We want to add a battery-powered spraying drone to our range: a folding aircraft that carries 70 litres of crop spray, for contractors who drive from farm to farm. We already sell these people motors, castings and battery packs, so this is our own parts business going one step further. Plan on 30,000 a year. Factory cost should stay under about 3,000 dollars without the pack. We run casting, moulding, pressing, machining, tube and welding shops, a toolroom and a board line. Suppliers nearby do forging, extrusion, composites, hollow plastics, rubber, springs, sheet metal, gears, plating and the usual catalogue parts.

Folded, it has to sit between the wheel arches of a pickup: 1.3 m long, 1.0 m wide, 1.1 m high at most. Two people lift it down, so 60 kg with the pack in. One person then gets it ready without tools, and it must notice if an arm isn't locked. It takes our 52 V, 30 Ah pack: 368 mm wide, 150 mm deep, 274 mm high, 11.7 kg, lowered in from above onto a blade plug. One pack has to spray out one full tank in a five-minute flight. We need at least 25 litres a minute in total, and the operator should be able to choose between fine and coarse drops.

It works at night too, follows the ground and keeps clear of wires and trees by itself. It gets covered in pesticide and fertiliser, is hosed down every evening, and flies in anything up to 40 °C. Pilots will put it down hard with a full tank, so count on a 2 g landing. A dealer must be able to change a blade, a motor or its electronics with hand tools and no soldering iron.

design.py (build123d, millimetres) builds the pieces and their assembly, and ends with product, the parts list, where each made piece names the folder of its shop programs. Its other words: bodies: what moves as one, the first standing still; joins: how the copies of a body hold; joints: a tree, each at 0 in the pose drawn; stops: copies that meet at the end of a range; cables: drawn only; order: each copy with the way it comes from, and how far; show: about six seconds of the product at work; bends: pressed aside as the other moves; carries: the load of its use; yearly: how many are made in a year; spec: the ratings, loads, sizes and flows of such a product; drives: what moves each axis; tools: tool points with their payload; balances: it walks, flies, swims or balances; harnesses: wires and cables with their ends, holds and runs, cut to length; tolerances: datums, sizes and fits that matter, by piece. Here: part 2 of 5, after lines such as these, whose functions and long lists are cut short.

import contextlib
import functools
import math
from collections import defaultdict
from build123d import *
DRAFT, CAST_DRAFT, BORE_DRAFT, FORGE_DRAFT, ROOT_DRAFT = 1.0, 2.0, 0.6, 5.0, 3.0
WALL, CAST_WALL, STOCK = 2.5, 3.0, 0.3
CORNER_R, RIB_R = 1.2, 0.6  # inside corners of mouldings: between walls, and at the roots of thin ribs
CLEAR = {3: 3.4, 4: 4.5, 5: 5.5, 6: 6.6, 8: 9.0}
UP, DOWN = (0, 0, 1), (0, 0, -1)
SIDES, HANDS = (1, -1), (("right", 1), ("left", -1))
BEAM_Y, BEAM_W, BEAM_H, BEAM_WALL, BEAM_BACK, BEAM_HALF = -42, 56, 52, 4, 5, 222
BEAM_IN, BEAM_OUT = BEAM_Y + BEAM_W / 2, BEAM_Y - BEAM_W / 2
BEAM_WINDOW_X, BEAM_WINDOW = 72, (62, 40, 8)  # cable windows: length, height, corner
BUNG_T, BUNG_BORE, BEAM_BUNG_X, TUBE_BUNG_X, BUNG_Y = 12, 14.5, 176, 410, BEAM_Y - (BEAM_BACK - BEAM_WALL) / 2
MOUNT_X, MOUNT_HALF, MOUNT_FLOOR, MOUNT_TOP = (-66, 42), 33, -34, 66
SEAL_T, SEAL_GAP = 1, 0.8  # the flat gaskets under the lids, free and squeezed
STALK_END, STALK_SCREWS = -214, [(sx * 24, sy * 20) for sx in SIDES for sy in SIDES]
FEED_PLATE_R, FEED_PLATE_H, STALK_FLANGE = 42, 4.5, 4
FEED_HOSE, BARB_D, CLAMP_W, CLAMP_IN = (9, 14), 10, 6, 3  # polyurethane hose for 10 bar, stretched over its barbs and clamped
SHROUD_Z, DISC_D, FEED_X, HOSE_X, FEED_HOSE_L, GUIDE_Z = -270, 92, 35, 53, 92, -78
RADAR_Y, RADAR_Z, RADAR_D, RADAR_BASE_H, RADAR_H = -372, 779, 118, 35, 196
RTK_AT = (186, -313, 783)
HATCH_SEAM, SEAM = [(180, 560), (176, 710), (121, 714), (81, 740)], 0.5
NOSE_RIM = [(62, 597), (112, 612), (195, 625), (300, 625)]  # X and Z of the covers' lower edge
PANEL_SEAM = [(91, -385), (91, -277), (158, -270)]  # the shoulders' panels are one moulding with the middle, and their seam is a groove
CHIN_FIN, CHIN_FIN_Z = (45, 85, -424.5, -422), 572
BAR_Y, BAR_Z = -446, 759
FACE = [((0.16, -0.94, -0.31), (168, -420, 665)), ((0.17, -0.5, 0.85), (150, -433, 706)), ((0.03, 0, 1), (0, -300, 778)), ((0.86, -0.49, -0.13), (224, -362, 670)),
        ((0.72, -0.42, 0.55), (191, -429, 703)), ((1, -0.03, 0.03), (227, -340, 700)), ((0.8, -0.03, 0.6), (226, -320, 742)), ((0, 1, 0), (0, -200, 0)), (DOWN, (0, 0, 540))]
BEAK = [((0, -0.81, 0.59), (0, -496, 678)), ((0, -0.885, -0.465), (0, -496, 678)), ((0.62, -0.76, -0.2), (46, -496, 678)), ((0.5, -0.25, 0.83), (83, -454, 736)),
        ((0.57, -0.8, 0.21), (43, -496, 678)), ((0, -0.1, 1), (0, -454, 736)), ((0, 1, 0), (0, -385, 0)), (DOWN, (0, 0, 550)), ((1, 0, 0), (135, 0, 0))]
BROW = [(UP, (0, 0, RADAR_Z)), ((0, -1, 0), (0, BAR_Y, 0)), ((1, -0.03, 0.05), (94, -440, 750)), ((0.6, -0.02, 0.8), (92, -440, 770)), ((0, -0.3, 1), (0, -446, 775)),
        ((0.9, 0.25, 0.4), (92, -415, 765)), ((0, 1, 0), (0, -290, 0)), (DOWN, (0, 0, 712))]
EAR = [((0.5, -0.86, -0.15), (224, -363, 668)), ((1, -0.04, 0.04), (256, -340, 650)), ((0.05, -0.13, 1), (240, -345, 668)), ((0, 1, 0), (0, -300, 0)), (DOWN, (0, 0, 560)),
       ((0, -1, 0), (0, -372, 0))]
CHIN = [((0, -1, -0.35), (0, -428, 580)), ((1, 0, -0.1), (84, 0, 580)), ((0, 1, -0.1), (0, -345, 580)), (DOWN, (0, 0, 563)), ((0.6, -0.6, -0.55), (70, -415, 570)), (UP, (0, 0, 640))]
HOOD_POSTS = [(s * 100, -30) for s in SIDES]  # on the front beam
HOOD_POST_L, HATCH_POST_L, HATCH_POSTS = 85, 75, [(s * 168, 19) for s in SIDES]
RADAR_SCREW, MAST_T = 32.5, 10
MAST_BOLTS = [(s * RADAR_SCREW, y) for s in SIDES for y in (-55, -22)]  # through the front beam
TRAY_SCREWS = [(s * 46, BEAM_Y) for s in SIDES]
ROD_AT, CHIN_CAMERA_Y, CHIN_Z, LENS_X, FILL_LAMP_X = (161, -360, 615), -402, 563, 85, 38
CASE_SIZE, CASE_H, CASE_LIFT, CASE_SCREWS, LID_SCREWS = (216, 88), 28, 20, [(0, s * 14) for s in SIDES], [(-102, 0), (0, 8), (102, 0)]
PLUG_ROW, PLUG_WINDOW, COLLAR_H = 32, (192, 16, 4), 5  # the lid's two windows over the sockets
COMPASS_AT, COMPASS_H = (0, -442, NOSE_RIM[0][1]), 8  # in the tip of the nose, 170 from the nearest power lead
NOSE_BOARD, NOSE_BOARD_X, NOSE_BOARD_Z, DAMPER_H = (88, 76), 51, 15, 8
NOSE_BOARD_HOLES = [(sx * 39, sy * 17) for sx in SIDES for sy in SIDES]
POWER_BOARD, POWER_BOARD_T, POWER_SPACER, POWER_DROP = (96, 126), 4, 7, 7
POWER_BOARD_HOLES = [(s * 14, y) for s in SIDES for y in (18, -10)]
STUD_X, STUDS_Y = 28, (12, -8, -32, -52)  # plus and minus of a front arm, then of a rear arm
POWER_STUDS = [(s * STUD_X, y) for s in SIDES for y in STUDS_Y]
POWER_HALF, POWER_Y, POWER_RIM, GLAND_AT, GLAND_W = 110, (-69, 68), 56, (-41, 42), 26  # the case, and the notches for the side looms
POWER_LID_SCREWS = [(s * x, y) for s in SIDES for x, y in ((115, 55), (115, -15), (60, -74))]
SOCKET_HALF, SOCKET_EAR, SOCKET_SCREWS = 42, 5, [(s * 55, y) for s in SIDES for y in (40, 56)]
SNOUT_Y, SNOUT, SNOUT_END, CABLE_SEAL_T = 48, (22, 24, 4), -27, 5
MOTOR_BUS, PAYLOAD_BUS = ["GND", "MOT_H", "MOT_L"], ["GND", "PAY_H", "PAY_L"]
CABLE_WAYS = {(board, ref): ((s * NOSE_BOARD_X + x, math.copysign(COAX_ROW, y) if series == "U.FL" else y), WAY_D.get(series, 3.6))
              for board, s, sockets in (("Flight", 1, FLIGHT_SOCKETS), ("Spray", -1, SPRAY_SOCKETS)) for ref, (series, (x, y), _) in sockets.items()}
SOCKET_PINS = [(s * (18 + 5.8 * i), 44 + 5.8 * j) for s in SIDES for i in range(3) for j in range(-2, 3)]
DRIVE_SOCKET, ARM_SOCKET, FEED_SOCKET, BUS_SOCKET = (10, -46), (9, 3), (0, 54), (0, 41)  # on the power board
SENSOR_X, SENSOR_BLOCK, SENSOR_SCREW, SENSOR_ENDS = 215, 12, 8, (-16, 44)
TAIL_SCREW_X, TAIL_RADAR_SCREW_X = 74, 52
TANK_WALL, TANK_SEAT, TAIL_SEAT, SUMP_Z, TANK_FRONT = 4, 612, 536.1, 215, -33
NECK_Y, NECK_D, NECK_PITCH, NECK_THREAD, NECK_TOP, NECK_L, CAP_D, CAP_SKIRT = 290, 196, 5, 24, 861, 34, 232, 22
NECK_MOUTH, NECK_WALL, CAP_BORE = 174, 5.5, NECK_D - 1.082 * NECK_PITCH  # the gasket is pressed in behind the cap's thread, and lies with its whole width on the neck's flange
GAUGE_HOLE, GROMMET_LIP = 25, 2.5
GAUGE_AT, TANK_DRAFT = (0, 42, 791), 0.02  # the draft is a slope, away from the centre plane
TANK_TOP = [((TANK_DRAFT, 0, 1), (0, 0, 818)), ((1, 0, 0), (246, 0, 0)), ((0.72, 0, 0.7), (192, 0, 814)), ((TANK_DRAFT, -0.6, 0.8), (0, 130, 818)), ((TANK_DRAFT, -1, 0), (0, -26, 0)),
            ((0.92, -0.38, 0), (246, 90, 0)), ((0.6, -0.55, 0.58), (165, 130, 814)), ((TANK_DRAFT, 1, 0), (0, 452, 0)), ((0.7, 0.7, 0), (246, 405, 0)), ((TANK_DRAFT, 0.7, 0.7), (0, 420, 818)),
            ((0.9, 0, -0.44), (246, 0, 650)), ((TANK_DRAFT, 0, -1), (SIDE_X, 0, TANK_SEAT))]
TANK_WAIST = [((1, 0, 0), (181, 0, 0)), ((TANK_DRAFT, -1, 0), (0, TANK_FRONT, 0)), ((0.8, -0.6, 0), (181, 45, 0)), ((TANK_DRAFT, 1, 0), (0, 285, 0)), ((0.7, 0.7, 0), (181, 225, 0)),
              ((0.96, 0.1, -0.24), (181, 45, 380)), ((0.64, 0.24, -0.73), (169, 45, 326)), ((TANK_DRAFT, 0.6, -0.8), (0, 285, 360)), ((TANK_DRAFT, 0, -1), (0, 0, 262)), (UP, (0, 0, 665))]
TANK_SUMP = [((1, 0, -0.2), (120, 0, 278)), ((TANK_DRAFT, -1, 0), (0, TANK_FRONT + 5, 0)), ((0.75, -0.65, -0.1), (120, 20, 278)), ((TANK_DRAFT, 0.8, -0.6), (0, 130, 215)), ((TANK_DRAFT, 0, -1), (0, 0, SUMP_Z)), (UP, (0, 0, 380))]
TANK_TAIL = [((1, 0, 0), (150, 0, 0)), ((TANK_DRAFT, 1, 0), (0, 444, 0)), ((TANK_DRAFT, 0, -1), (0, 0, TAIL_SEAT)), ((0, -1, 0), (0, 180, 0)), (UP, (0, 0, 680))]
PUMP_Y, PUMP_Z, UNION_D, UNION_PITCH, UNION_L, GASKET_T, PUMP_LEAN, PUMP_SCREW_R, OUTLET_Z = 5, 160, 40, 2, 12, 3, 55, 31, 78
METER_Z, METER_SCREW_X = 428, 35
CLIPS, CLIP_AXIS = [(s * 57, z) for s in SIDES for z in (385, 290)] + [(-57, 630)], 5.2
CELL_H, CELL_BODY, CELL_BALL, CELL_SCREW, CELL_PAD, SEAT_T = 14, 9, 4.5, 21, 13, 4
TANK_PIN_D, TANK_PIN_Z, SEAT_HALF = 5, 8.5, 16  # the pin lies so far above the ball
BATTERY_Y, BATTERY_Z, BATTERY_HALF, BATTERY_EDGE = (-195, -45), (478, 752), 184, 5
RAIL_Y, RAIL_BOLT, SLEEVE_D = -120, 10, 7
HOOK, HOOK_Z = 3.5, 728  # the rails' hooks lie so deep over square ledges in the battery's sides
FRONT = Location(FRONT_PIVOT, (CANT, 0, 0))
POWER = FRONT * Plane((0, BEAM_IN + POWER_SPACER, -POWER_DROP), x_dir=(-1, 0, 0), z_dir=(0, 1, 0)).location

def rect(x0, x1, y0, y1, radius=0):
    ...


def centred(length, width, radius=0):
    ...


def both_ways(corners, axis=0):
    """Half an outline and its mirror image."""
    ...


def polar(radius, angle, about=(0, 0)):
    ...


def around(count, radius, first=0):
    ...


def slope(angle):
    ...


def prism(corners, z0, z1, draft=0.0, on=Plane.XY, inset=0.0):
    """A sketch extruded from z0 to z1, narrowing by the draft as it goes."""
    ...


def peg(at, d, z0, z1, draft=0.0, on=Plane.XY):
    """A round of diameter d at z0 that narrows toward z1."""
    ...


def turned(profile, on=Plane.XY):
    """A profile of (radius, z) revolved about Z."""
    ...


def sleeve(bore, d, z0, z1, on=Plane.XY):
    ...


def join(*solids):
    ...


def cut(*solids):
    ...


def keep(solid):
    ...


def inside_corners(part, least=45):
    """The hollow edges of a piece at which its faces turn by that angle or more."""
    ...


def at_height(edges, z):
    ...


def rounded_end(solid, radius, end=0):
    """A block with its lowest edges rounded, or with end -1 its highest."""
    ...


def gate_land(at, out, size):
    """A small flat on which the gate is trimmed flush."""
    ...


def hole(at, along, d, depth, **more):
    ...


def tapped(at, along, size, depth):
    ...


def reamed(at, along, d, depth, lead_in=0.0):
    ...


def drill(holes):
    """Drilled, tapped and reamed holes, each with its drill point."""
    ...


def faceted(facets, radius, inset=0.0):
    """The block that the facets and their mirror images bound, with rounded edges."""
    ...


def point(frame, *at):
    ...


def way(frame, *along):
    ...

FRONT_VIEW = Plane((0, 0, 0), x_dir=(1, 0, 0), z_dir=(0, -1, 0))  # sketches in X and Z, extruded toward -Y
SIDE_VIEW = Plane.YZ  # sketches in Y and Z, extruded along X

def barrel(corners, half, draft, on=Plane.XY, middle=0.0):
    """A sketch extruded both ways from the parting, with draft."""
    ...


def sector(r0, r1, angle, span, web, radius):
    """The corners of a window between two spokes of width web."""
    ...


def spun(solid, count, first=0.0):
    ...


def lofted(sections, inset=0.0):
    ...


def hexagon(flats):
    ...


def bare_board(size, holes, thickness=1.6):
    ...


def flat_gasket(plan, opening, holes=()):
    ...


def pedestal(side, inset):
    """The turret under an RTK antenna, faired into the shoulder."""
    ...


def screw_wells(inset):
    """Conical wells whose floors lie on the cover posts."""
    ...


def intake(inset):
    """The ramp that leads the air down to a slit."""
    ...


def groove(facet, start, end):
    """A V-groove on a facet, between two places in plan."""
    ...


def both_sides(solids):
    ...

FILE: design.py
@functools.cache
def nose_body(inset=0.0):
    with BuildPart() as nose:
        join(faceted(FACE, 7, inset), faceted(BEAK, 4, inset))
        join(faceted(BROW, 4, inset))
        join(faceted(EAR, 5, inset))
        join(*[pedestal(s, inset) for s in SIDES])
        if not inset:
            fillet(inside_corners(nose.part, 8), CORNER_R)
        cut(*screw_wells(inset), *both_sides([intake(inset)]))
        if inset:
            fillet([edge for edge in nose.edges().filter_by(GeomType.ELLIPSE) if edge.is_closed], CORNER_R)  # the roots of the screw wells
        else:
            cut(*both_sides([groove(facet, *PANEL_SEAM[k:k + 2]) for facet, k in ((FACE[1], 0), (FACE[2], 0), (FACE[2], 1))]))
    return nose.part


@functools.cache
def nose_shell():
    return nose_body() - nose_body(WALL)


def above_rim(drop=0.0):
    return prism(both_ways([(x, z - drop) for x, z in NOSE_RIM] + [(300, 1200)]), 100, 800, on=FRONT_VIEW)


def hatch_zone(gap=0.0):
    return prism(both_ways(HATCH_SEAM), 385, 600, DRAFT, FRONT_VIEW, gap)


RADAR_SCREWS, RADAR_LEAD = centred(2 * RADAR_SCREW, 2 * RADAR_SCREW), 36
BAR_SCREWS = [(s * 60, BAR_Z) for s in SIDES]
HOOD_HOLES = ([hole((x, RADAR_Y + y, RADAR_Z + 1), DOWN, CLEAR[4], 6) for x, y in RADAR_SCREWS] + [hole((0, RADAR_Y + RADAR_LEAD, RADAR_Z + 25), DOWN, 22, 30)]
              + [hole((s * RTK_AT[0], RTK_AT[1], RTK_AT[2] + 1), DOWN, 12.5, 6) for s in SIDES]
              + [hole((x, BAR_Y - 1, z), (0, 1, 0), 3.4, 6) for x, z in BAR_SCREWS] + [hole((0, BAR_Y - 1, BAR_Z), (0, 1, 0), 16, 6)]
              + [hole(point(FRONT, s * 260, BEAM_OUT - SENSOR_BLOCK / 2, 0), (-s, 0, 0), 11, 18) for s in SIDES]
              + [hole(point(FRONT, *at, BEAM_H / 2 + HOOD_POST_L + 4), way(FRONT, *DOWN), CLEAR[4], 6) for at in HOOD_POSTS])
HATCH_HOLES = [hole(point(FRONT, x, BEAM_Y - BEAM_W / 2 - HATCH_POST_L - 4, z), way(FRONT, 0, 1, 0), CLEAR[4], 6) for x, z in HATCH_POSTS]


def hood_zone():
    with BuildPart() as zone:
        join(above_rim())
        cut(hatch_zone())
        cut(prism([(-334, 560), (-343, 690), (-244, 704), (-246, 1300), (0, 1300), (0, 560)], -400, 400, on=SIDE_VIEW))  # clears the hinge plates
        cut(prism(both_ways([(70, -296), (125, -230)]), 700, 1300))  # clears the battery's plug
    return zone.part


def make_nose_hood():
    with BuildPart() as hood:
        join(nose_shell())
        keep(hood_zone())
        drill(HOOD_HOLES)
    return hood.part


def air_slits():
    return [prism([(s * 49, 677), (s * 51, 672), (s * 83, 721), (s * 79, 724)], 440, 510, -BORE_DRAFT, FRONT_VIEW) for s in SIDES]


def make_nose_hatch():
    with BuildPart() as hatch:
        join(nose_shell())
        keep(above_rim() & hatch_zone(SEAM))
        cut(*air_slits())
        drill(HATCH_HOLES)
    return hatch.part


def tray_wells(inset):
    return [turned([(0, -inset), (8.5 - inset, -inset), (17 - inset, -40), (0, -40)], Plane(FRONT * Location((*at, -BEAM_H / 2)))) for at in TRAY_SCREWS]


def tray_side(inset):
    """All that lies above the tray's underside, or with the wall as inset, above its upper face."""
    with BuildPart() as room:
        join(above_rim(WALL - inset), faceted(CHIN, 4, inset))
        join(*[peg((s * ROD_AT[0], ROD_AT[1]), 22 - 2 * inset, ROD_AT[2] + inset - WALL, ROD_AT[2] + 20, -5) for s in SIDES])
        cut(*tray_wells(WALL - inset))
    return room.part


TRAY_PLAN = both_ways([(63, -453, 3), (110, -414, 10), (194, -400, 5), (222, -352, 3), (222, -339), (104, -339, 6), (98, -278, 8)])
CHIN_SCREWS = [(s * 18, CHIN_CAMERA_Y) for s in SIDES]
COMPASS_SCREWS = [(s * 17, COMPASS_AT[1]) for s in SIDES]
TRAY_HOLES = ([hole(point(FRONT, *at, -BEAM_H / 2 - 4), way(FRONT, *UP), CLEAR[4], 6) for at in TRAY_SCREWS] + [hole((*at, CHIN_Z - 1), UP, CLEAR[3], 5) for at in CHIN_SCREWS]
              + [hole((*at, COMPASS_AT[2] - 4), UP, CLEAR[3], 6) for at in COMPASS_SCREWS]
              + [hole((0, CHIN_CAMERA_Y, CHIN_Z - 1), UP, 14, 5)] + [hole((s * ROD_AT[0], ROD_AT[1], ROD_AT[2] - 4), UP, CLEAR[6], 6) for s in SIDES])
HATCH_GATE = (0, -452, NOSE_RIM[0][1] + 0.3)


def gate_pocket():
    """A pocket in the tray under the hatch's gate takes the vestige, so that the hatch seats on its edge."""
    return prism(rect(-7, 7, HATCH_GATE[1] - 3, HATCH_GATE[1] + 2.5, 1), NOSE_RIM[0][1], NOSE_RIM[0][1] - 0.8, 10)


def make_nose_tray(machined=True):
    with BuildPart() as tray:
        join(prism(TRAY_PLAN, 640, 550))
        keep(tray_side(0))
        cut(tray_side(WALL))
        fillet(inside_corners(tray.part, 30), CORNER_R)
        join(*both_sides([prism(rect(*CHIN_FIN), NOSE_RIM[1][1], CHIN_FIN_Z, BORE_DRAFT) - tray_side(WALL)]))
        cut(gate_pocket())
        if machined:
            drill(TRAY_HOLES)
    return tray.part


BAR_OUTLINE = both_ways([(92, -16, 3), (101, -7, 3), (101, 7, 3), (92, 16, 3)])
LENS_SLOT = (15.9, 15.3)  # longer along the bar, where its shrinkage moves the openings against the lenses


def make_camera_bar():
    """Open toward the hood; Z points forward."""
    with BuildPart() as bar:
        join(prism(BAR_OUTLINE, 0, 13, 5), *[prism(rect(s * 71, s * 98, -12.5, 12.5, 6), 11, 17, 15) for s in SIDES])
        cut(rounded_end(prism([(x, y, 4.5) for x, y, _ in BAR_OUTLINE], 0, 11, 5, inset=2), 1, -1))
        join(*[turned([(0, 0), (3, 0), (3.2, 11, RIB_R), (4.5, 11), (4.5, 12), (0, 12)], Plane((x, 0, 0))) for x, _ in BAR_SCREWS])
        cut(*[rounded_end(prism(rect(s * 74, s * 95, -9.5, 9.5, 4), 10, 15, 10), RIB_R, -1) for s in SIDES])
        cut(*[peg((x, 0), 2.4, 0, 10, BORE_DRAFT) for x, _ in BAR_SCREWS])
        cut(*[peg((s * FILL_LAMP_X, 0), 10, 11, 13) for s in SIDES])
        with BuildSketch(Plane.XY.offset(15)):
            with Locations([(s * LENS_X, 0) for s in SIDES]):
                SlotOverall(*LENS_SLOT)
        extrude(amount=2, mode=Mode.SUBTRACT)
    return bar.part


def make_fisheye_module():
    with BuildPart() as module:
        join(prism(centred(186, 20, 4), 0, 4))
        join(*[turned([(0, 4), (7.5, 4), (7.5, 19), (6, 19), (4, 22, 4), (0, 22.5)], Plane((s * LENS_X, 0, 0))) for s in SIDES])
        cut(*[peg((x, 0), 6.6, 0, 4) for x, _ in BAR_SCREWS])
        join(*[peg((s * 15, 0), 6, 4, 11) for s in SIDES])
    return module.part


def make_fill_lamp():
    with BuildPart() as lamp:
        join(turned([(0, 4), (6, 4), (6, 11), (4.9, 11), (4.9, 13.5, 1.5), (0, 14)]))
    return lamp.part


RADAR_FLOOR, SCAN_SCREWS, PANEL_SCREWS = 8, around(3, 14, 30), [(0, s * 13) for s in SIDES]
RADAR_GATE = (0, RADAR_D / 2 + 0.1, RADAR_BASE_H / 2 + 1.4), (0, 1, 0), (12.5, 2.8)
RADAR_BASE_HOLES = [tapped((*at, 0), UP, 4, 8) for at in RADAR_SCREWS] + [hole((*at, RADAR_FLOOR), DOWN, CLEAR[3], 4) for at in SCAN_SCREWS]


def make_radar_base(machined=True):
    r, seam = RADAR_D / 2, RADAR_BASE_H / 2
    with BuildPart() as base:
        join(turned([(0, RADAR_FLOOR - 3), (r - 4, RADAR_FLOOR - 3, 1), (r - 3.6, 0), (r - 1, 0), (r - 0.6, seam), (r, seam), (r - 0.3, RADAR_BASE_H), (r - 2.5, RADAR_BASE_H),
                     (r - 3.3, RADAR_FLOOR, 1.5), (0, RADAR_FLOOR)]))
        join(*[peg(at, 8.5, RADAR_FLOOR - 1, z, CAST_DRAFT) for at in RADAR_SCREWS for z in (0, 13)], gate_land(*RADAR_GATE))
        cut(peg((0, RADAR_LEAD), 18, RADAR_FLOOR, 0, -3))
        if machined:
            drill(RADAR_BASE_HOLES)
    return base.part


MAST_ARM = RADAR_Z - 20
MAST_HOLES = ([hole((RADAR_Y + s * RADAR_SCREW, RADAR_Z - WALL, 0), (0, -1, 0), CLEAR[4], RADAR_Z - MAST_ARM) for s in SIDES]
              + [tapped((*tuple(point(FRONT, 0, y, BEAM_H / 2))[1:], 0), (*tuple(way(FRONT, *UP))[1:], 0), 4, 10) for _, y in MAST_BOLTS[:2]])


def make_radar_bracket(machined=True):
    """One of two that carry the radar and the hood on the front beam, sketched in the product's Y and Z."""
    toe, heel = (tuple(point(FRONT, 0, y, BEAM_H / 2))[1:] for y in (-60, -17))
    with BuildPart() as bracket:
        join(*barrel([(*toe, 1), (*heel, 1), (heel[0] - 3, heel[1] + 20, 10), (-306, RADAR_Z - WALL, 6), (RADAR_Y - 40, RADAR_Z - WALL, 2), (RADAR_Y - 40, MAST_ARM, 2), (toe[0] - 2, MAST_ARM, 6)],
                     MAST_T / 2, DRAFT))
        cut(*barrel([(-320, 694, 3), (-297, 697, 3), (-311, 752, 3), (-320, 752, 3)], MAST_T / 2, -CAST_DRAFT))
        if machined:
            drill(MAST_HOLES)
    return bracket.part


def make_radome():
    r, z = RADAR_D / 2 - 0.3, RADAR_BASE_H
    with BuildPart() as dome:
        join(turned([(0, RADAR_H), (r - 2.8, RADAR_H, 5), (r, z), (r - 2.3, z), (r - 2.5, z - 5), (r - 3.5, z - 5), (r - 5.5, RADAR_H - WALL, 2.5), (0, RADAR_H - WALL)]))
    return dome.part


def make_scan_stator():
    with BuildPart() as stator:
        join(peg((0, 0), 42, RADAR_FLOOR, 24), prism(rect(-7, 7, 0, RADAR_LEAD + 6, 2), RADAR_FLOOR, 16), peg((0, 0), 12, 24, 32))
        cut(*[peg(at, 3, RADAR_FLOOR, RADAR_FLOOR + 7) for at in SCAN_SCREWS])
    return stator.part


def make_scan_rotor():
    with BuildPart() as rotor:
        join(peg((0, 0), 42, 24.1, 38))
        cut(peg((0, 0), 12.1, 24, 32.1), *[peg(at, 3, 38, 31) for at in PANEL_SCREWS])
    return rotor.part


def make_radar_panel():
    with BuildPart() as panel:
        join(peg((0, 0), 40, 38, 41), prism(rect(-44, 44, 41, 182, 6), -6, 6, on=FRONT_VIEW))
        join(*[prism(rect(x - 3, x + 3, 55, 170), 6, 6.5, on=FRONT_VIEW) for x in range(-30, 31, 12)])
        cut(*[peg(at, CLEAR[3], 38, 41) for at in PANEL_SCREWS])
    return panel.part


def make_rtk_antenna():
    with BuildPart() as antenna:
        join(turned([(0, -12), (6, -12), (6, 0), (28, 0), (28, 9, 1.5), (22, 10, 1), (20, 45, 3), (0, 45.5)]))
    return antenna.part


def make_antenna_nut():
    with BuildPart() as nut:
        join(prism(hexagon(18), 0, 6))
        cut(peg((0, 0), 12, 0, 6))
    return nut.part


def make_rod_antenna():
    with BuildPart() as antenna:
        join(turned([(0, 11), (3, 11), (3, 0), (8, 0), (8, -3), (5.8, -5), (5.2, -82, 4), (0, -82)]))
    return antenna.part


def make_chin_camera():
    with BuildPart() as camera:
        join(prism([(-16, 0), (-24, -8, 2), (-16, -30, 3), (18, -30, 3), (18, 0)], -29, 29, on=SIDE_VIEW))
        keep(prism(both_ways([(29, 0), (29, -20, 4), (22, -30, 3)]), -40, 40, on=FRONT_VIEW))
        lens = Plane((0, -20, -19), x_dir=(1, 0, 0), z_dir=(0, -22, -8))
        join(prism(centred(30, 19, 5), -1, 3, 20, lens), turned([(0, 2), (6.5, 2), (6.5, 5), (4.5, 5), (3, 6.5, 3), (0, 7)], lens))
        cut(*[peg((x, 0), 3, 0, -8) for x, _ in CHIN_SCREWS])
    return camera.part


CASE_PLAN = centred(*CASE_SIZE, 6)
CASE_OPENING = both_ways(both_ways([(CASE_SIZE[0] / 2 - 3, 3 - CASE_SIZE[1] / 2, 3), (CASE_SIZE[0] / 2 - 3, -7, 1), (LID_SCREWS[2][0] - 7, -7, 3)], 1))
CASE_EYES = [(at, 8) for at in LID_SCREWS[::2]]  # the gasket fits round the bosses of the lid's screws
BOARD_BOSSES = [(s * NOSE_BOARD_X + x, y, NOSE_BOARD_Z - DAMPER_H * (s > 0)) for s in SIDES for x, y in NOSE_BOARD_HOLES]  # the flight board stands on dampers
CASE_HOLES = ([tapped(at, DOWN, 3, min(at[2] - 3, 6)) for at in BOARD_BOSSES] + [tapped((*at, CASE_H + SEAL_GAP), DOWN, 3, 7) for at in LID_SCREWS]
              + [hole((x, z - CASE_LIFT, WALL), DOWN, CLEAR[4], 4) for x, z in CASE_SCREWS])
CASE_GATE = (0, CASE_SIZE[1] / 2 + 0.1, CASE_H - 1), (0, 1, 0), (50, 2)


def make_avionics_case(machined=True):
    with BuildPart() as case:
        join(prism(CASE_PLAN, CASE_H, 0, CAST_DRAFT), gate_land(*CASE_GATE))
        cut(prism(CASE_PLAN, CASE_H, WALL, CAST_DRAFT, inset=2.2))
        join(*[peg((x, y), 7.5, 1, z, 3) for x, y, z in BOARD_BOSSES], *[peg(at, 8, 1, CASE_H + SEAL_GAP, CAST_DRAFT) for at in LID_SCREWS])
        join(*[prism(rect(x, math.copysign(CASE_SIZE[0] / 2 - 1.2, x), -3.6, 3.6), 1, CASE_H - 0.5, DRAFT) for x, _ in LID_SCREWS[::2]])
        if machined:
            drill(CASE_HOLES)
    return case.part


def make_board_damper():
    with BuildPart() as damper:
        join(peg((0, 0), 7, 0, DAMPER_H), peg((0, 0), 3, 0, -3))
        cut(peg((0, 0), 3, DAMPER_H, DAMPER_H - 5.2))
    return damper.part


def make_avionics_gasket():
    return flat_gasket(CASE_PLAN, CASE_OPENING, CASE_EYES)


def make_compass():
    with BuildPart() as compass:
        join(prism(centred(44, 14, 3), 0, COMPASS_H))
        cut(*[peg((x, 0), 3, 0, 7) for x, _ in COMPASS_SCREWS])
    return compass.part


def make_avionics_lid():
    """Finned; the plugs go in through its two windows, which the cable seals then close."""
    rows = [Pos(Y=s * PLUG_ROW) for s in SIDES]
    with BuildPart() as lid:
        join(prism(CASE_PLAN, 0, WALL, CAST_DRAFT), *[prism(centred(*PLUG_WINDOW), 1, COLLAR_H, CAST_DRAFT, inset=-2.2).moved(row) for row in rows])
        join(*[prism(rect(s * x - 1.1, s * x + 1.1, -18, 18), 1, 7, CAST_DRAFT) for s in SIDES for x in range(7, 92, 7)])
        cut(*[peg(at, CLEAR[3], 0, WALL, -3) for at in LID_SCREWS], *[prism(centred(*PLUG_WINDOW), COLLAR_H, 0, 3).moved(row) for row in rows])
    return lid.part


def drive_pins(hand):
    """One side's socket for pump, atomizer and rear speed controller."""
    return [f"PUMP_{hand}", *PAYLOAD_BUS, "GND", "MOT_H", f"DISC_{hand}", *PAYLOAD_BUS, "GND", "MOT_L"]


def make_flight_board():
    return bare_board(NOSE_BOARD, [(at, 3.2) for at in NOSE_BOARD_HOLES])


def make_spray_board():
    return bare_board(NOSE_BOARD, [(at, 3.2) for at in NOSE_BOARD_HOLES])


def make_power_board():
    return bare_board(POWER_BOARD, [(at, 4.3) for at in POWER_BOARD_HOLES] + [(at, 5.3) for at in POWER_STUDS] + [(at, 3.8) for at in SOCKET_PINS], POWER_BOARD_T)


SOCKET_TOP, PLUG_Y, TERMINAL_H = 722, -239, 5


def battery_blades(gap=0.0):
    return [prism(rect(s * 20 - 2, s * 20 + 2, PLUG_Y - 11 - gap, PLUG_Y + 11 + gap), SOCKET_TOP, SOCKET_TOP + 20 + gap) for s in SIDES]


def make_battery_socket():
    """It closes the notch in the power case's top, and four screws through its ears carry it."""
    face = Plane(POWER)
    side = [tuple(point(POWER, 0, y, z))[1:] for y, z in ((25, POWER_BOARD_T), (52, POWER_RIM), (80, POWER_RIM), (80, POWER_BOARD_T))]
    with BuildPart() as socket:
        join(prism(side, -SOCKET_HALF, SOCKET_HALF, on=SIDE_VIEW))
        split(bisect_by=Plane.XY.offset(SOCKET_TOP), keep=Keep.BOTTOM)
        join(*battery_blades(), prism(rect(-60, 60, 35, 61, 4), POWER_BOARD_T, POWER_BOARD_T + SOCKET_EAR, on=face))
        chamfer(socket.edges().group_by(Axis.Z)[-1], 1.2)
        cut(prism(rect(-34, 34, 28, 60), POWER_BOARD_T - 1, POWER_BOARD_T + 2, on=face))  # it stands on a rim round its solder joints
        cut(*[peg(at, 3.9, POWER_BOARD_T, POWER_BOARD_T + SOCKET_EAR, on=face) for at in SOCKET_SCREWS])
    return socket.part


POWER_PLAN = rect(-POWER_HALF, POWER_HALF, *POWER_Y, 8)
POWER_OPENING = rect(5.3 - POWER_HALF, POWER_HALF - 5.3, POWER_Y[0] + 4, POWER_Y[1] - 4, 4)


def lid_lugs(z0, z1):
    return [prism(centred(*((13, 9) if abs(x) > POWER_HALF else (9, 13)), 2), z0, z1, DRAFT).moved(Pos(x - math.copysign(1, x), y + 1)) for x, y in POWER_LID_SCREWS]


def make_power_case():
    """Closed housing of the distribution board. The front arms' leads go through its floor into the beam, the side looms through grommets, the avionics' through the snout."""
    floor = WALL - POWER_SPACER
    with BuildPart() as case:
        join(rounded_end(prism(POWER_PLAN, POWER_RIM, -POWER_SPACER, DRAFT), CORNER_R + WALL), *lid_lugs(POWER_RIM, POWER_RIM - WALL))
        join(*[peg(at, 6.2, POWER_RIM, POWER_RIM - 9, DRAFT) for at in POWER_LID_SCREWS])
        join(prism(centred(*SNOUT), floor, SNOUT_END, DRAFT, inset=-2.4).moved(Pos(Y=SNOUT_Y)))
        fillet(at_height(inside_corners(case.part), -POWER_SPACER), RIB_R)
        cut(rounded_end(prism(POWER_PLAN, POWER_RIM, floor, DRAFT, inset=WALL), CORNER_R))
        join(*[peg(at, 9.5, floor - 1, 0, DRAFT) for at in POWER_BOARD_HOLES], *[peg(at, 7.5, floor - 1, POWER_BOARD_T, DRAFT) for at in SOCKET_SCREWS])
        join(*[prism(rect(-18, 18, y - 0.9, y + 0.9), floor - 1, 0, DRAFT) for y in (-60, -36)])  # they back the board where plugs are pushed in
        fillet(at_height(inside_corners(case.part), floor), RIB_R)
        cut(*[peg(at, CLEAR[4], -POWER_SPACER, 0, -BORE_DRAFT) for at in POWER_BOARD_HOLES], *[peg(at, 2.8, POWER_BOARD_T, floor - 0.5, BORE_DRAFT) for at in SOCKET_SCREWS])
        cut(*[peg(at, 2.4, POWER_RIM, POWER_RIM - 7.2, BORE_DRAFT) for at in POWER_LID_SCREWS])
        cut(*[prism(centred(*BEAM_WINDOW), -POWER_SPACER, floor, -DRAFT).moved(Pos(s * BEAM_WINDOW_X, POWER_DROP)) for s in SIDES])
        cut(prism(centred(*SNOUT), SNOUT_END, floor, -BORE_DRAFT).moved(Pos(Y=SNOUT_Y)), *power_notches())
    return case.part


def notch(middle, width, bottom):
    flare = (POWER_RIM - bottom) * slope(BORE_DRAFT)
    return [(middle + x, z) for x, z in both_ways([(width / 2, bottom), (width / 2 + flare, POWER_RIM)])]


def power_notches():
    return ([prism(notch(GLAND_AT[0], GLAND_W, GLAND_AT[1] - GLAND_W / 2), s * (POWER_HALF - 6), s * (POWER_HALF + 3), on=SIDE_VIEW) for s in SIDES]
            + [prism(notch(0, 2 * SOCKET_HALF + 0.1, POWER_BOARD_T), 6 - POWER_Y[1], -3 - POWER_Y[1], on=FRONT_VIEW)])


def make_power_gasket():
    return flat_gasket(POWER_PLAN, POWER_OPENING)


def make_power_lid():
    """The frame of ribs on its inside stiffens it and centres the gasket."""
    ribs = rect(5.5 - POWER_HALF, POWER_HALF - 5.5, POWER_Y[0] + 4.2, 46, 4)
    with BuildPart() as lid:
        join(prism(POWER_PLAN, 0, WALL, DRAFT), *lid_lugs(0, WALL), prism(ribs, 0, -3, DRAFT))
        join(*[prism(rect(s * 60, s * 100, POWER_Y[1] - 6, POWER_Y[1] - 4.2), 0, -3, DRAFT) for s in SIDES])
        cut(prism(ribs, 0, -3, -DRAFT, inset=1.8), *[peg(at, 3.3, 0, WALL) for at in POWER_LID_SCREWS])
    return lid.part


def make_loom_grommet():
    """Slit, so that it goes round the loom; about its bore, with Z along that and Y toward the lid."""
    half, top = GLAND_W / 2, POWER_RIM - GLAND_AT[1]
    with BuildPart() as grommet:
        join(prism(rect(-half - 0.3, half + 0.3, -half, top), -2, 2), *[prism(rect(-half - 2, half + 2, -half - 2, top), s * 1.6, s * 4) for s in SIDES])
        cut(peg((0, 0), BUNG_BORE, -4, 4))
    return grommet.part


COMB_Y = sum(STUDS_Y) / len(STUDS_Y)


def make_terminal_comb():
    """Pushed onto a row of studs: a wall stands between each lug and the next."""
    studs = [y - COMB_Y for y in STUDS_Y]
    walls = [studs[0] + 9, *[(a + b) / 2 for a, b in zip(studs, studs[1:])], studs[-1] - 9]
    with BuildPart() as comb:
        join(prism(rect(-8, 19, walls[-1] - 1.5, walls[0] + 1.5, 1), 0, 2, DRAFT), *[prism(rect(-7.5, 18.5, y - 1, y + 1), 1, 15, DRAFT) for y in walls])
        cut(*[peg((0, y), 10.95, 0, 2) for y in studs])
    return comb.part


def cable_seal(window, holes):
    """A soft plug for a window, with a tight hole for each cable; a knife cut from each hole to the rim lets the cable in."""
    with BuildPart() as seal:
        join(prism(centred(*window), 0, -CABLE_SEAL_T, 2, inset=-0.9), prism(centred(*window), 0, 1, inset=-2))
        cut(*[peg(at, d, 1, -CABLE_SEAL_T) for at, d in holes])
    return seal.part


FEED_HOLES = [((x, SNOUT_Y - y), 3.6) for x, y in (FEED_SOCKET, BUS_SOCKET)]


def make_feed_seal():
    return cable_seal(SNOUT, FEED_HOLES)


def make_upper_cable_seal():
    return cable_seal(PLUG_WINDOW, [((x, y - PLUG_ROW), d) for (x, y), d in CABLE_WAYS.values() if y > 0])


def make_lower_cable_seal():
    return cable_seal(PLUG_WINDOW, [((x, y + PLUG_ROW), d) for (x, y), d in CABLE_WAYS.values() if y < 0])


def make_power_terminal():
    """Brass block with a stud; the cable's ring lug lies under the nut."""
    with BuildPart() as terminal:
        join(peg((0, 0), 5.2, -POWER_BOARD_T - 0.5, 0), peg((0, 0), 11, 0, TERMINAL_H), peg((0, 0), 5, TERMINAL_H, TERMINAL_H + 7), prism(hexagon(8), TERMINAL_H + 1.5, TERMINAL_H + 5.5))
    return terminal.part


def make_battery():
    (front, back), (floor, top), half = BATTERY_Y, BATTERY_Z, BATTERY_HALF
    with BuildPart() as pack:
        join(prism(rect(-half, half, front, back, 8), floor, top))
        chamfer(pack.edges().group_by(Axis.Z)[-1], BATTERY_EDGE)
        cut(*[prism(rect(x - 11, x + 11, floor + 26, top - 60, 4), -front, -front - 1.5, 30, FRONT_VIEW) for x in (-150, -55, -25, 25, 55, 85, 115, 145)])
        cut(*[prism(rect(x - 0.8, x + 0.8, floor + 24, floor + 70), -front, -front - 1.5, on=FRONT_VIEW) for x in range(-108, -78, 4)])
        join(prism(rect(-half - 1, half + 1, front - 3, back + 1, 9), floor, floor + 12))
        for s in SIDES:
            join(prism([(s * 138, floor + 4), (s * 144, floor - 14, 3), (s * (half + 3), floor - 14, 5), (s * (half + 3), floor + 18), (s * 160, floor + 18, 3)], -front + 5, -front - 36, on=FRONT_VIEW))
            join(prism(rect(s * 140, s * 182, -165, -75, 6), top - 6, top + 8, 10), prism(rect(s * 144, s * 180, -112, -80, 4), top + 8, top + 16, 10))
            join(*[peg((s * x, floor + 24), 6, -front, -front + 1, on=FRONT_VIEW) for x in (6, 172)])
        join(prism(both_ways([(145, top + 6), (80, top + 36, 90)]) + both_ways([(-145, top - 3), (-78, top + 27, 80)]), 118, 146, on=FRONT_VIEW))  # handle
        join(prism(both_ways([(50, PLUG_Y - 17, 6), (112, front + 6)]), SOCKET_TOP + 1.5, top - 3))
        join(*[prism([(front - 6, top - 6), (front + 2, top + 9, 4), (-152, top + 9, 3), (-152, top - 6)], x - 1, x + 1, on=SIDE_VIEW) for x in range(-96, 97, 6)])
        cut(*battery_blades(1.5), *[prism(rect(s * (half - 6), s * (half + 5), RAIL_Y - 22, RAIL_Y + 22), floor - 1, top - 40) for s in SIDES])
        cut(*[prism(rect(s * (half - HOOK - 1), s * (half + 5), RAIL_Y - 19, RAIL_Y + 19), HOOK_Z, top - 7) for s in SIDES])
    return pack.part


TAIL = [((1, 0, 0.4), (106, 0, 0)), ((0, 1, 0.2), (0, 26, 0)), ((0, -1, 0.1), (0, -50, 0)), ((0.25, 0, 1), (55, 0, 44)), (UP, (0, 0, 44)), ((0, -0.7, 0.7), (0, -32, 44)), (DOWN, (0, 0, -20))]


TAIL_GATE = (0, -50.1, 0.9), (0, -1, 0), (5, 1.8)

def make_tail_cover():
    wells = [(s * TAIL_SCREW_X, 0) for s in SIDES]
    with BuildPart() as cover:
        join(faceted(TAIL, 5))
        cut(faceted(TAIL, 5, WALL).cut(*[peg(at, 13, 0, 50, -DRAFT) for at in wells]))
        split(bisect_by=Plane.XY)
        fillet(inside_corners(cover.part), CORNER_R)
        join(gate_land(*TAIL_GATE))
        cut(*[peg(at, 9, WALL, 50, -DRAFT) for at in wells], *[peg(at, CLEAR[4], 0, WALL) for at in wells])
    return cover.part


def make_tail_radar():
    with BuildPart() as radar:
        join(prism(centred(2 * TAIL_RADAR_SCREW_X + 12, 20, 4), 0, 3), prism(rect(-42, 42, -20, 16, 5), 0, 26, 3))
        cut(*[peg((s * TAIL_RADAR_SCREW_X, 0), CLEAR[4], 0, 3) for s in SIDES])
    return radar.part


# ---------------------------------------------------------------- tank

@functools.cache
def tank_body(inset=0.0):
    gauge_boss = turned([(0, 690), (33 - inset, 690), (33 - inset, GAUGE_AT[2] - inset, 8 - inset), (0, GAUGE_AT[2] - inset)])
    with BuildPart() as body:
        join(faceted(TANK_WAIST, 14, inset))
        for lobe, blend in ((faceted(TANK_SUMP, 14, inset), 6), (faceted(TANK_TAIL, 14, inset), 6), (faceted(TANK_TOP, 22, inset), 4),
                            (peg((0, NECK_Y), NECK_D - 2 * inset, 780, NECK_TOP - NECK_L + inset), 4), (gauge_boss.moved(Pos(*GAUGE_AT[:2])), 4)):
            before = body.part
            join(lobe)
            fillet(new_edges(before, lobe, combined=body.part), blend + inset)
    return body.part


TANK_HOLES = [hole((0, PUMP_Y, SUMP_Z - 2), UP, 25, 8), hole((0, GAUGE_AT[1], GAUGE_AT[2] + 2), DOWN, GAUGE_HOLE, 8)]


def make_tank():
    with BuildPart() as tank:
        join(tank_body())
        cut(tank_body(TANK_WALL))
        drill(TANK_HOLES)
    return tank.part


def make_filler_neck(machined=True):
    """Butt-welded to the tank, so that its thread runs true."""
    r = NECK_D / 2
    thread = [(r, 0), (r, -NECK_THREAD - 0.5)] if machined else [(r + 0.1, 0)]
    with BuildPart() as neck:
        join(turned([*thread, (r + 0.4, -NECK_THREAD - 0.5), (r + 0.55, -NECK_L), (r - NECK_WALL + 0.4, -NECK_L), (r - NECK_WALL, -4, 1), (NECK_MOUTH / 2 + 0.1, -4), (NECK_MOUTH / 2, 0)]))
    return neck.part


def thread_core(d, pitch, z0, z1):
    """The moulded bore of a thread that is cut afterwards, from its mouth at z0."""
    return peg((0, 0), d - 1.082 * pitch - 0.1, z0, z1, BORE_DRAFT)


def thread_bore(d, pitch, z0, z1, floor):
    return peg((0, 0), d, z0, z1) + peg((0, 0), d - 1.082 * pitch, z0, floor)


CAP_SEAT, TURRET_TOP, VENT_D = 5, 37, 56  # above the neck's rim
CAP_GATE = (CAP_D / 2 - 0.9, 0, 1.3 - CAP_SKIRT), (1, 0, 0), (2.6, 2.6)


def make_tank_cap(machined=True):
    """Fluted screw cap with a small filling port in its turret."""
    flutes = [(*polar(CAP_D / 2 - (k % 2) * 7, 15 * k), 14 + 26 * (k % 2)) for k in range(24)]
    top = CAP_SEAT + 3
    with BuildPart() as cap:
        join(prism(flutes, -CAP_SKIRT, top, CAST_DRAFT))
        chamfer(cap.edges().group_by(Axis.Z)[-1], 1.5)
        cut(prism(flutes, -CAP_SKIRT, CAP_SEAT, CAST_DRAFT, inset=WALL))
        join(peg((0, 0), NECK_D + 5.8, CAP_SEAT + 1, -CAP_SKIRT, BORE_DRAFT), gate_land(*CAP_GATE))
        cut(peg((0, 0), CAP_BORE, CAP_SEAT, -CAP_SKIRT, -BORE_DRAFT))
        if machined:
            cut(peg((0, 0), NECK_D, -CAP_SKIRT, 0))
        join(turned([(0, top - 1), (45, top - 1), (43.5, TURRET_TOP, 3), (0, TURRET_TOP)]), *[peg(polar(76, a), 20, top - 1, top + 1.2, 20) for a in (160, 215, 275)])
        cut(peg((0, 0), 84.5, CAP_SEAT, TURRET_TOP - 3, 2.8), peg((0, 0), VENT_D, TURRET_TOP - 3, TURRET_TOP))
        cut(*[peg(polar(76, a), 3, CAP_SEAT, top + 1.2, -DRAFT) for a in (160, 215, 275)])  # breathers
    return cap.part


def make_port_plug():
    """Soft plug with a pull tab and a tether."""
    with BuildPart() as plug:
        join(peg((0, 0), 70, 0, 4, 10), prism(rect(-46, 50.5, -7, 7, 3), 0, 3, DRAFT), prism(rect(46.5, 50, -5, 5, 1), 1, -22, DRAFT), prism(rect(30, 34, -6, 6, 1), 2, 13, DRAFT))
        join(turned([(VENT_D / 2 - 2.6, 1), (VENT_D / 2 - 2.4, -8), (VENT_D / 2 - 0.8, -8), (VENT_D / 2 + 0.02, -3), (VENT_D / 2 + 0.04, 1)]))
    return plug.part


def make_level_gauge():
    with BuildPart() as gauge:
        join(turned([(0, -500), (4, -500), (4, -14), (9, -14), (10.5, -10), (10, -9.5), (10, 0), (24, 0), (24, 6), (19, 7), (18, 24, 3), (0, 24)]))
    return gauge.part


SEAT_PIN = SEAT_T + CELL_PAD - TANK_PIN_Z
SEAT_HOLES = [hole((SEAT_HALF, 0, SEAT_PIN), (-1, 0, 0), TANK_PIN_D + 0.2, 2 * SEAT_HALF + 1)]


def make_tank_seat(machined=True):
    """Welded under the tank; its socket stands on a weighing pad, and a pin through its ears holds the tank down."""
    with BuildPart() as seat:
        join(prism(centred(2 * SEAT_HALF + 1, 48, 8), 0, SEAT_T, DRAFT), turned([(12.8, SEAT_T), (15.6, SEAT_T), (15.4, SEAT_T + 6), (14, SEAT_T + 6), (13, SEAT_T + 4)]))
        join(*[lofted([(rect(s * 12.3, s * SEAT_HALF, -9, 9), SEAT_T), (rect(s * 12.5, s * (SEAT_HALF - 0.15), -8, 8), SEAT_PIN + 4), (rect(s * 14, s * (SEAT_HALF - 0.25), -5, 5), SEAT_PIN + 9)]) for s in SIDES])
        if machined:
            drill(SEAT_HOLES)
    return seat.part


def make_gauge_grommet():
    r = GAUGE_HOLE / 2
    with BuildPart() as grommet:
        join(turned([(9.5, GROMMET_LIP), (r + 3, GROMMET_LIP, 1), (r + 3, 0), (r, 0), (r, -TANK_WALL), (r + 1, -TANK_WALL), (r - 0.5, -TANK_WALL - GROMMET_LIP), (9.5, -TANK_WALL - GROMMET_LIP)]))
    return grommet.part


def make_meter_pad():
    """Welded to the tank's front, so that no screw pierces the wall."""
    with BuildPart() as pad:
        join(prism(centred(2 * METER_SCREW_X + 14, 30, 5), 0, 3, DRAFT), *[peg((s * METER_SCREW_X, 0), 8.5, 2, 11, DRAFT) for s in SIDES])
        cut(*[peg((s * METER_SCREW_X, 0), 2.8, 11, 2, BORE_DRAFT) for s in SIDES])
    return pad.part


def make_cable_clip():
    with BuildPart() as clip:
        join(prism(centred(14, 22, 2), 0, 1.6), peg((0, CLIP_AXIS), 9, -4, 4, on=FRONT_VIEW))
        cut(peg((0, CLIP_AXIS), 6, -4, 4, on=FRONT_VIEW), prism(centred(1.5, 8), CLIP_AXIS, 12))
    return clip.part


METER_AXIS, METER_PORT_X, METER_OUT_Y = 22, 11, 24


def make_flow_meter():
    """Two channels: in from below, out to each side. Z points forward."""
    with BuildPart() as meter:
        join(prism(centred(50, 72, 4), 4, 40), prism(centred(2 * METER_SCREW_X + 10, 12, 4), 11, 16), prism(rect(-29, 29, -39, -33, 1), 3.5, 43))
        for s in SIDES:
            join(prism([(s * METER_PORT_X + x, METER_AXIS + z) for x, z in around(10, 10)], 42, 66, 3, FRONT_VIEW), peg((s * METER_PORT_X, METER_AXIS), 15, 38, 43, on=FRONT_VIEW))
            join(peg((METER_OUT_Y, METER_AXIS), 16, s * 24, s * 38, on=SIDE_VIEW))
            cut(peg((s * METER_PORT_X, METER_AXIS), 8, 66, -METER_OUT_Y - 5, on=FRONT_VIEW), peg((METER_OUT_Y, METER_AXIS), 7.9, s * METER_PORT_X, s * 38, on=SIDE_VIEW))
            cut(peg((s * METER_SCREW_X, 0), 3.9, 11, 16))
    return meter.part


# ---------------------------------------------------------------- pumps

TEE_END, DRAIN_Z, RISER_Z = 44, -36, SUMP_Z - PUMP_Z


def branch_bore(side):
    return peg((0, 0), 29, side * 5, side * 80, -DRAFT, SIDE_VIEW)


def sump_bore():
    return turned([(0, DRAIN_Z), (17, DRAIN_Z), (16.2, 20), (14.4, 30), (14, RISER_Z - 3), (0, RISER_Z - 3)])


def make_sump_tee(machined=True):
    thread = [(UNION_D / 2, DRAIN_Z), (UNION_D / 2, DRAIN_Z + UNION_L + 0.5)] if machined else [(UNION_D / 2 + 0.1, DRAIN_Z)]
    with BuildPart() as tee:
        join(turned([(0, DRAIN_Z), *thread, (20.4, DRAIN_Z + UNION_L + 0.5), (20.8, 0), (20.3, 21), (17.6, 31), (17.2, RISER_Z), (12.4, RISER_Z), (12.2, RISER_Z + 3), (0, RISER_Z + 3)]))
        join(peg((0, 0), UNION_D, -TEE_END, TEE_END, on=SIDE_VIEW))
        cut(sump_bore(), branch_bore(1), branch_bore(-1), peg((0, 0), 20, RISER_Z - 3, RISER_Z + 3, -DRAFT))
    return tee.part


def make_strainer():
    """Mesh sleeve on a cage; the liquid falls into it and leaves through its sides."""
    with BuildPart() as strainer:
        join(sleeve(22, 25, DRAIN_Z - GASKET_T, RISER_Z - 3))
        cut(*[w for z in (-28, -2, 24) for w in spun(prism(rect(5, 15, -4, 4), z, z + 22), 6)])
    return strainer.part


CAP_MOUTH, NUT_HALF, NUT_RELIEF = 11, 11, UNION_D + 0.4


def grip_ribs(r, z0, z1, count):
    return spun(prism(rect(r - 1, r + 3, -1.5, 1.5, 1), z0, z1, DRAFT), count)


def make_drain_cap(machined=True):
    with BuildPart() as cap:
        join(peg((0, 0), UNION_D + 5.5, CAP_MOUTH, -6, DRAFT), *grip_ribs(UNION_D / 2 + 3, CAP_MOUTH, -6, 8))
        cut(thread_bore(UNION_D, UNION_PITCH, CAP_MOUTH, 0, -GASKET_T) if machined else thread_core(UNION_D, UNION_PITCH, CAP_MOUTH, -GASKET_T))
    return cap.part


def make_union_nut(machined=True):
    """Right-handed on the tee and left-handed on the pump, so that it draws the pump onto the gasket without turning it."""
    with BuildPart() as nut:
        join(peg((0, 0), UNION_D + 6, -NUT_HALF, NUT_HALF, DRAFT), *grip_ribs(UNION_D / 2 + 3.2, -NUT_HALF, 9, 16))
        cut(peg((0, 0), UNION_D, -NUT_HALF, NUT_HALF) if machined else thread_core(UNION_D, UNION_PITCH, -NUT_HALF, NUT_HALF))
        if machined:
            cut(peg((0, 0), NUT_RELIEF, -GASKET_T / 2, GASKET_T / 2))
    return nut.part


PUMP_SCREWS, PUMP_FACE, CAN_END, SPINDLE_L = around(4, PUMP_SCREW_R, 45), 92, 113, 44
SPINDLE_END = CAN_END - 1.8 - SPINDLE_L
HUB_Z, CARBON_BUSH_D, THRUST_D, THRUST_T, END_FLOAT = (80, 105), 7, 9, 2, 0.3
THRUST_Z = HUB_Z[0] - 2 * THRUST_T - END_FLOAT
OUTLET_D, OUTLET_END, PUSH_IN = 12, 50, 17


def outlet_bore():
    return peg((0, OUTLET_Z), 7.2, -20, -90, -BORE_DRAFT, FRONT_VIEW)


INLET_Z = TEE_END + GASKET_T


def make_pump_housing(machined=True):
    """Along Z from the tee's centre; the outlet points along Y."""
    thread = [(UNION_D / 2, INLET_Z), (UNION_D / 2, INLET_Z + UNION_L + 0.5)] if machined else [(UNION_D / 2 + 0.1, INLET_Z)]
    with BuildPart() as housing:
        join(turned([(0, INLET_Z), *thread, (20.3, INLET_Z + UNION_L + 0.5), (20.4, 64), (28.2, 64, 2), (28.6, OUTLET_Z), (28.3, PUMP_FACE), (0, PUMP_FACE)]))
        join(peg((0, OUTLET_Z), OUTLET_D, -20, -OUTLET_END, on=FRONT_VIEW), *[peg(at, 7.5, OUTLET_Z, PUMP_FACE, DRAFT) for at in PUMP_SCREWS])
        join(*barrel(rect(-6, 6, -48, -26, 2), 1.8, DRAFT, middle=OUTLET_Z))  # guard foot
        cut(turned([(0, SPINDLE_END - 0.2), (2.6, SPINDLE_END - 0.2), (2.7, THRUST_Z), (THRUST_D / 2 - 0.02, THRUST_Z), (THRUST_D / 2 - 0.02, THRUST_Z + 1.5), (5.6, THRUST_Z + 1.5), (5.8, 67),
                    (24.2, 67), (24.5, PUMP_FACE - 1.2), (26.5, PUMP_FACE - 1.2), (26.5, PUMP_FACE), (0, PUMP_FACE)]))
        cut(peg((0, 0), 33, INLET_Z, 64, DRAFT), *spun(prism(sector(6, 14, 0, 60, 2, 0.8), 67, 64, 3), 6))  # the spider carries the spindle's end
        cut(outlet_bore(), *[peg(at, 2.4, PUMP_FACE, OUTLET_Z + 2, BORE_DRAFT) for at in PUMP_SCREWS])
    return housing.part


def make_pump_can():
    """The closed shell between the two magnet rings; its boss carries the spindle and limits the impeller's end float."""
    with BuildPart() as can:
        join(turned([(0, CAN_END), (13, CAN_END, 2.6), (13.3, PUMP_FACE + 2, 1), (28.3, PUMP_FACE + 2), (28.4, PUMP_FACE), (11.7, PUMP_FACE, 2.6), (11.4, CAN_END - 1.8, 1),
                     (6.4, CAN_END - 1.8, RIB_R), (6.3, 105.3), (2.48, 105.3), (2.48, CAN_END - 1.8), (0, CAN_END - 1.8)]))
        join(*[peg(at, 8, PUMP_FACE, PUMP_FACE + 2, DRAFT) for at in PUMP_SCREWS])
        cut(*[peg(at, 3.2, PUMP_FACE, PUMP_FACE + 2) for at in PUMP_SCREWS])
    return can.part


def make_pump_spindle():
    """Its knurled end is pressed into the can."""
    with BuildPart() as spindle:
        join(make_dowel(5, SPINDLE_L))
        cut(*spun(prism([(2.25, 0), (2.75, -0.5), (2.75, 0.5)], SPINDLE_L - 5, SPINDLE_L), 16, 5))
    return spindle.part


MAGNET_FLAT = 4.5  # it drives the impeller
IMPELLER_HOLES = [reamed((0, 0, HUB_Z[0]), UP, CARBON_BUSH_D, HUB_Z[1] - HUB_Z[0] + 3)]


def make_impeller(machined=True):
    """Back vanes and balance holes take the delivery pressure off its back plate, and leave about 30 N of thrust."""
    with BuildPart() as impeller:
        join(turned([(0, HUB_Z[0]), (5, HUB_Z[0]), (5.3, 85), (22.4, 85), (22.5, 87.5), (6.3, 87.5), (6.2, 94), (5.52, 94), (5.42, HUB_Z[1] - 0.5), (0, HUB_Z[1] - 0.5)]))
        join(*spun(prism(rect(8, 22, -1, 1), 85.5, 67.5, BORE_DRAFT), 6), *spun(prism(rect(8, 22, -0.8, 0.8), 87, PUMP_FACE - 0.8, DRAFT), 6))
        cut(peg((0, 0), CARBON_BUSH_D - 1.2, *HUB_Z[::-1], -BORE_DRAFT), prism(rect(MAGNET_FLAT, 9, -6, 6), 94, 106, -BORE_DRAFT))
        cut(*[peg(at, 3, 87.5, 85, -DRAFT) for at in around(6, 9.5, 30)])
        if machined:
            drill(IMPELLER_HOLES)
    return impeller.part


def make_impeller_bush():
    """Carbon; it runs on the spindle, and its flange on the ceramic thrust ring, wet or dry."""
    (front, back), r = HUB_Z, CARBON_BUSH_D / 2 + 0.02
    with BuildPart() as bush:
        join(turned([(2.53, front - THRUST_T), (THRUST_D / 2, front - THRUST_T), (THRUST_D / 2, front), (r, front), (r, back - 0.4), (r - 0.3, back), (2.53, back)]))
    return bush.part


def make_hose_union():
    """A collet and an O-ring at each end grip the pump's outlet and the hose by their outsides."""
    with BuildPart() as union:
        join(turned(both_ways([(3.9, 1), (OUTLET_D / 2, 1), (OUTLET_D / 2, PUSH_IN + 1), (8, PUSH_IN + 1), (8, PUSH_IN - 1), (10, PUSH_IN - 1, 1), (10, 6), (8.5, 4)], 1)))
    return union.part


def make_impeller_magnet():
    with BuildPart() as magnet:
        join(sleeve(11, 21, 0, 11), prism(rect(MAGNET_FLAT, 7, -5, 5), 0, 11))
    return magnet.part


PUMP_SOCKET, PUMP_GLAND, GLAND_L = (146, 151), Plane((0, 0, 152), z_dir=(1, 1, 0)), 26  # thread M12 x 1 to IEC 61076-2-111


def make_pump_motor():
    with BuildPart() as motor:
        join(turned([(19, PUMP_FACE + 2), (28, PUMP_FACE + 2), (28, 106), (24.5, 108), (24.5, 128), (28, 130), (28, 138), (24, 139), (23, 146, 2), (0, 146), (0, 140), (4.05, 140), (4.05, 119), (19, 119)]))
        join(*[peg(at, 8, PUMP_FACE + 2, PUMP_FACE + 6) for at in PUMP_SCREWS], *[peg(at, 7, 129, 142) for at in around(4, 28)])
        cut(*[peg(at, 3.2, PUMP_FACE, PUMP_FACE + 6) for at in PUMP_SCREWS])
        join(peg((0, 0), 12, *PUMP_SOCKET))
    return motor.part


def make_pump_plug():
    with BuildPart() as plug:
        join(peg((0, 0), 15, PUMP_SOCKET[0], 158), peg((0, 0), 9, 0, GLAND_L, 2, PUMP_GLAND))
        cut(peg((0, 0), 12, *PUMP_SOCKET))
    return plug.part


def make_pump_rotor():
    with BuildPart() as rotor:
        join(turned([(13.8, 95), (18, 95), (18, 118), (4, 118), (4, 139.9), (0, 139.9), (0, CAN_END + 1), (13.8, CAN_END + 1)]))
    return rotor.part


# ---------------------------------------------------------------- atomizers

def stalk_r(z):
    return 24 + (z - MOUNT_FLOOR) * slope(BORE_DRAFT)


RING_Z, SPINNER_SCREWS = STALK_END + 5, around(2, 11, 90)
RING_HOLES = [hole((0, s * 26, RING_Z), (0, -s, 0), CLEAR[3], 11) for s in SIDES]  # each screw goes through ring and stalk into the shroud
WEEP_D, WEEP_Z = 3, SHROUD_Z + 6  # water that comes down the stalk leaves the motor's cup here
SHROUD_HOLES = [tapped((0, s * 20, RING_Z), (0, -s, 0), 3, 5) for s in SIDES] + [hole((0, s * 22, WEEP_Z), (0, -s, 0), WEEP_D, 8) for s in SIDES]


def make_atomizer_stalk(machined=True):
    with BuildPart() as stalk:
        join(prism(centred(60, 54, 6), MOUNT_FLOOR, MOUNT_FLOOR - STALK_FLANGE, DRAFT), peg((0, 0), 2 * stalk_r(MOUNT_FLOOR), MOUNT_FLOOR, STALK_END, BORE_DRAFT))
        fillet(inside_corners(stalk.part), CORNER_R)
        cut(peg((0, 0), 2 * (stalk_r(MOUNT_FLOOR) - WALL), MOUNT_FLOOR, STALK_END, BORE_DRAFT), *[peg(at, CLEAR[3], MOUNT_FLOOR, MOUNT_FLOOR - STALK_FLANGE) for at in STALK_SCREWS])
        if machined:
            drill(RING_HOLES)
    return stalk.part


def make_lock_ring(machined=True):
    with BuildPart() as ring:
        join(peg((0, 0), 50, STALK_END + 10, STALK_END, BORE_DRAFT))
        cut(peg((0, 0), 2 * stalk_r(STALK_END + 10) + 0.5, STALK_END + 10, STALK_END, BORE_DRAFT))
        if machined:
            drill(RING_HOLES)
    return ring.part


def make_hose_guide():
    with BuildPart() as guide:
        join(prism(both_ways([(HOSE_X + 11, 9, 9), (10, 28, 20), (-26.5, 26.5, 26)], 1), GUIDE_Z + 12, GUIDE_Z, DRAFT))
        cut(peg((0, 0), 2 * stalk_r(GUIDE_Z + 12) - 0.04, GUIDE_Z + 12, GUIDE_Z, BORE_DRAFT))
        cut(prism(both_ways([(HOSE_X + 7.8, 6.8, 6), (26.5, 19, 1)], 1), GUIDE_Z + 12, GUIDE_Z, DRAFT), prism(both_ways([(23.3, 20, 1), (8, 24, 1), (4, 20)], 1), GUIDE_Z + 12, GUIDE_Z, DRAFT))
    return guide.part


SHROUD_GATE = (-DISC_D / 2 - 0.1, 0, SHROUD_Z + 1), (-1, 0, 0), (8, 2)


def make_atomizer_shroud(machined=True):
    """Motor cup, and the lid over the disc with its feed spigot. The motor stands on its aluminium floor, which the liquid cools from below."""
    spigot, floor = stalk_r(STALK_END) - WALL - 0.1, SHROUD_Z + 3
    with BuildPart() as shroud:
        join(turned([(4, SHROUD_Z), (DISC_D / 2, SHROUD_Z), (DISC_D / 2 - 0.1, floor, 1), (21.2, floor, 1.5), (20.7, STALK_END), (spigot, STALK_END), (spigot - 0.3, STALK_END + 12),
                     (17.2, STALK_END + 12), (16.5, floor), (4, floor)]))
        join(peg((FEED_X, 0), BARB_D + 0.2, floor - 1, floor + 22, BORE_DRAFT), gate_land(*SHROUD_GATE))
        cut(peg((FEED_X, 0), 7.5, SHROUD_Z, floor + 22, BORE_DRAFT), *[peg(at, CLEAR[3], SHROUD_Z, floor) for at in SPINNER_SCREWS])
        if machined:
            drill(SHROUD_HOLES)
    return shroud.part


def make_feed_plate():
    """Bonded under the shroud; it leads the liquid from the spigot to the middle of the disc."""
    with BuildPart() as plate:
        join(turned([(15, 0), (FEED_PLATE_R, 0), (FEED_PLATE_R - 0.1, FEED_PLATE_H), (FEED_PLATE_R - 1.9, FEED_PLATE_H), (FEED_PLATE_R - 2, 1.5, 0.8), (15.1, 1.5)]))
    return plate.part


DISC_HUB = SHROUD_Z - 14


def flatted_shaft(d, z0, z1):
    return peg((0, 0), d, z0, z1) - prism(rect(d / 2 - 0.6, d, -d, d), z0, z1)
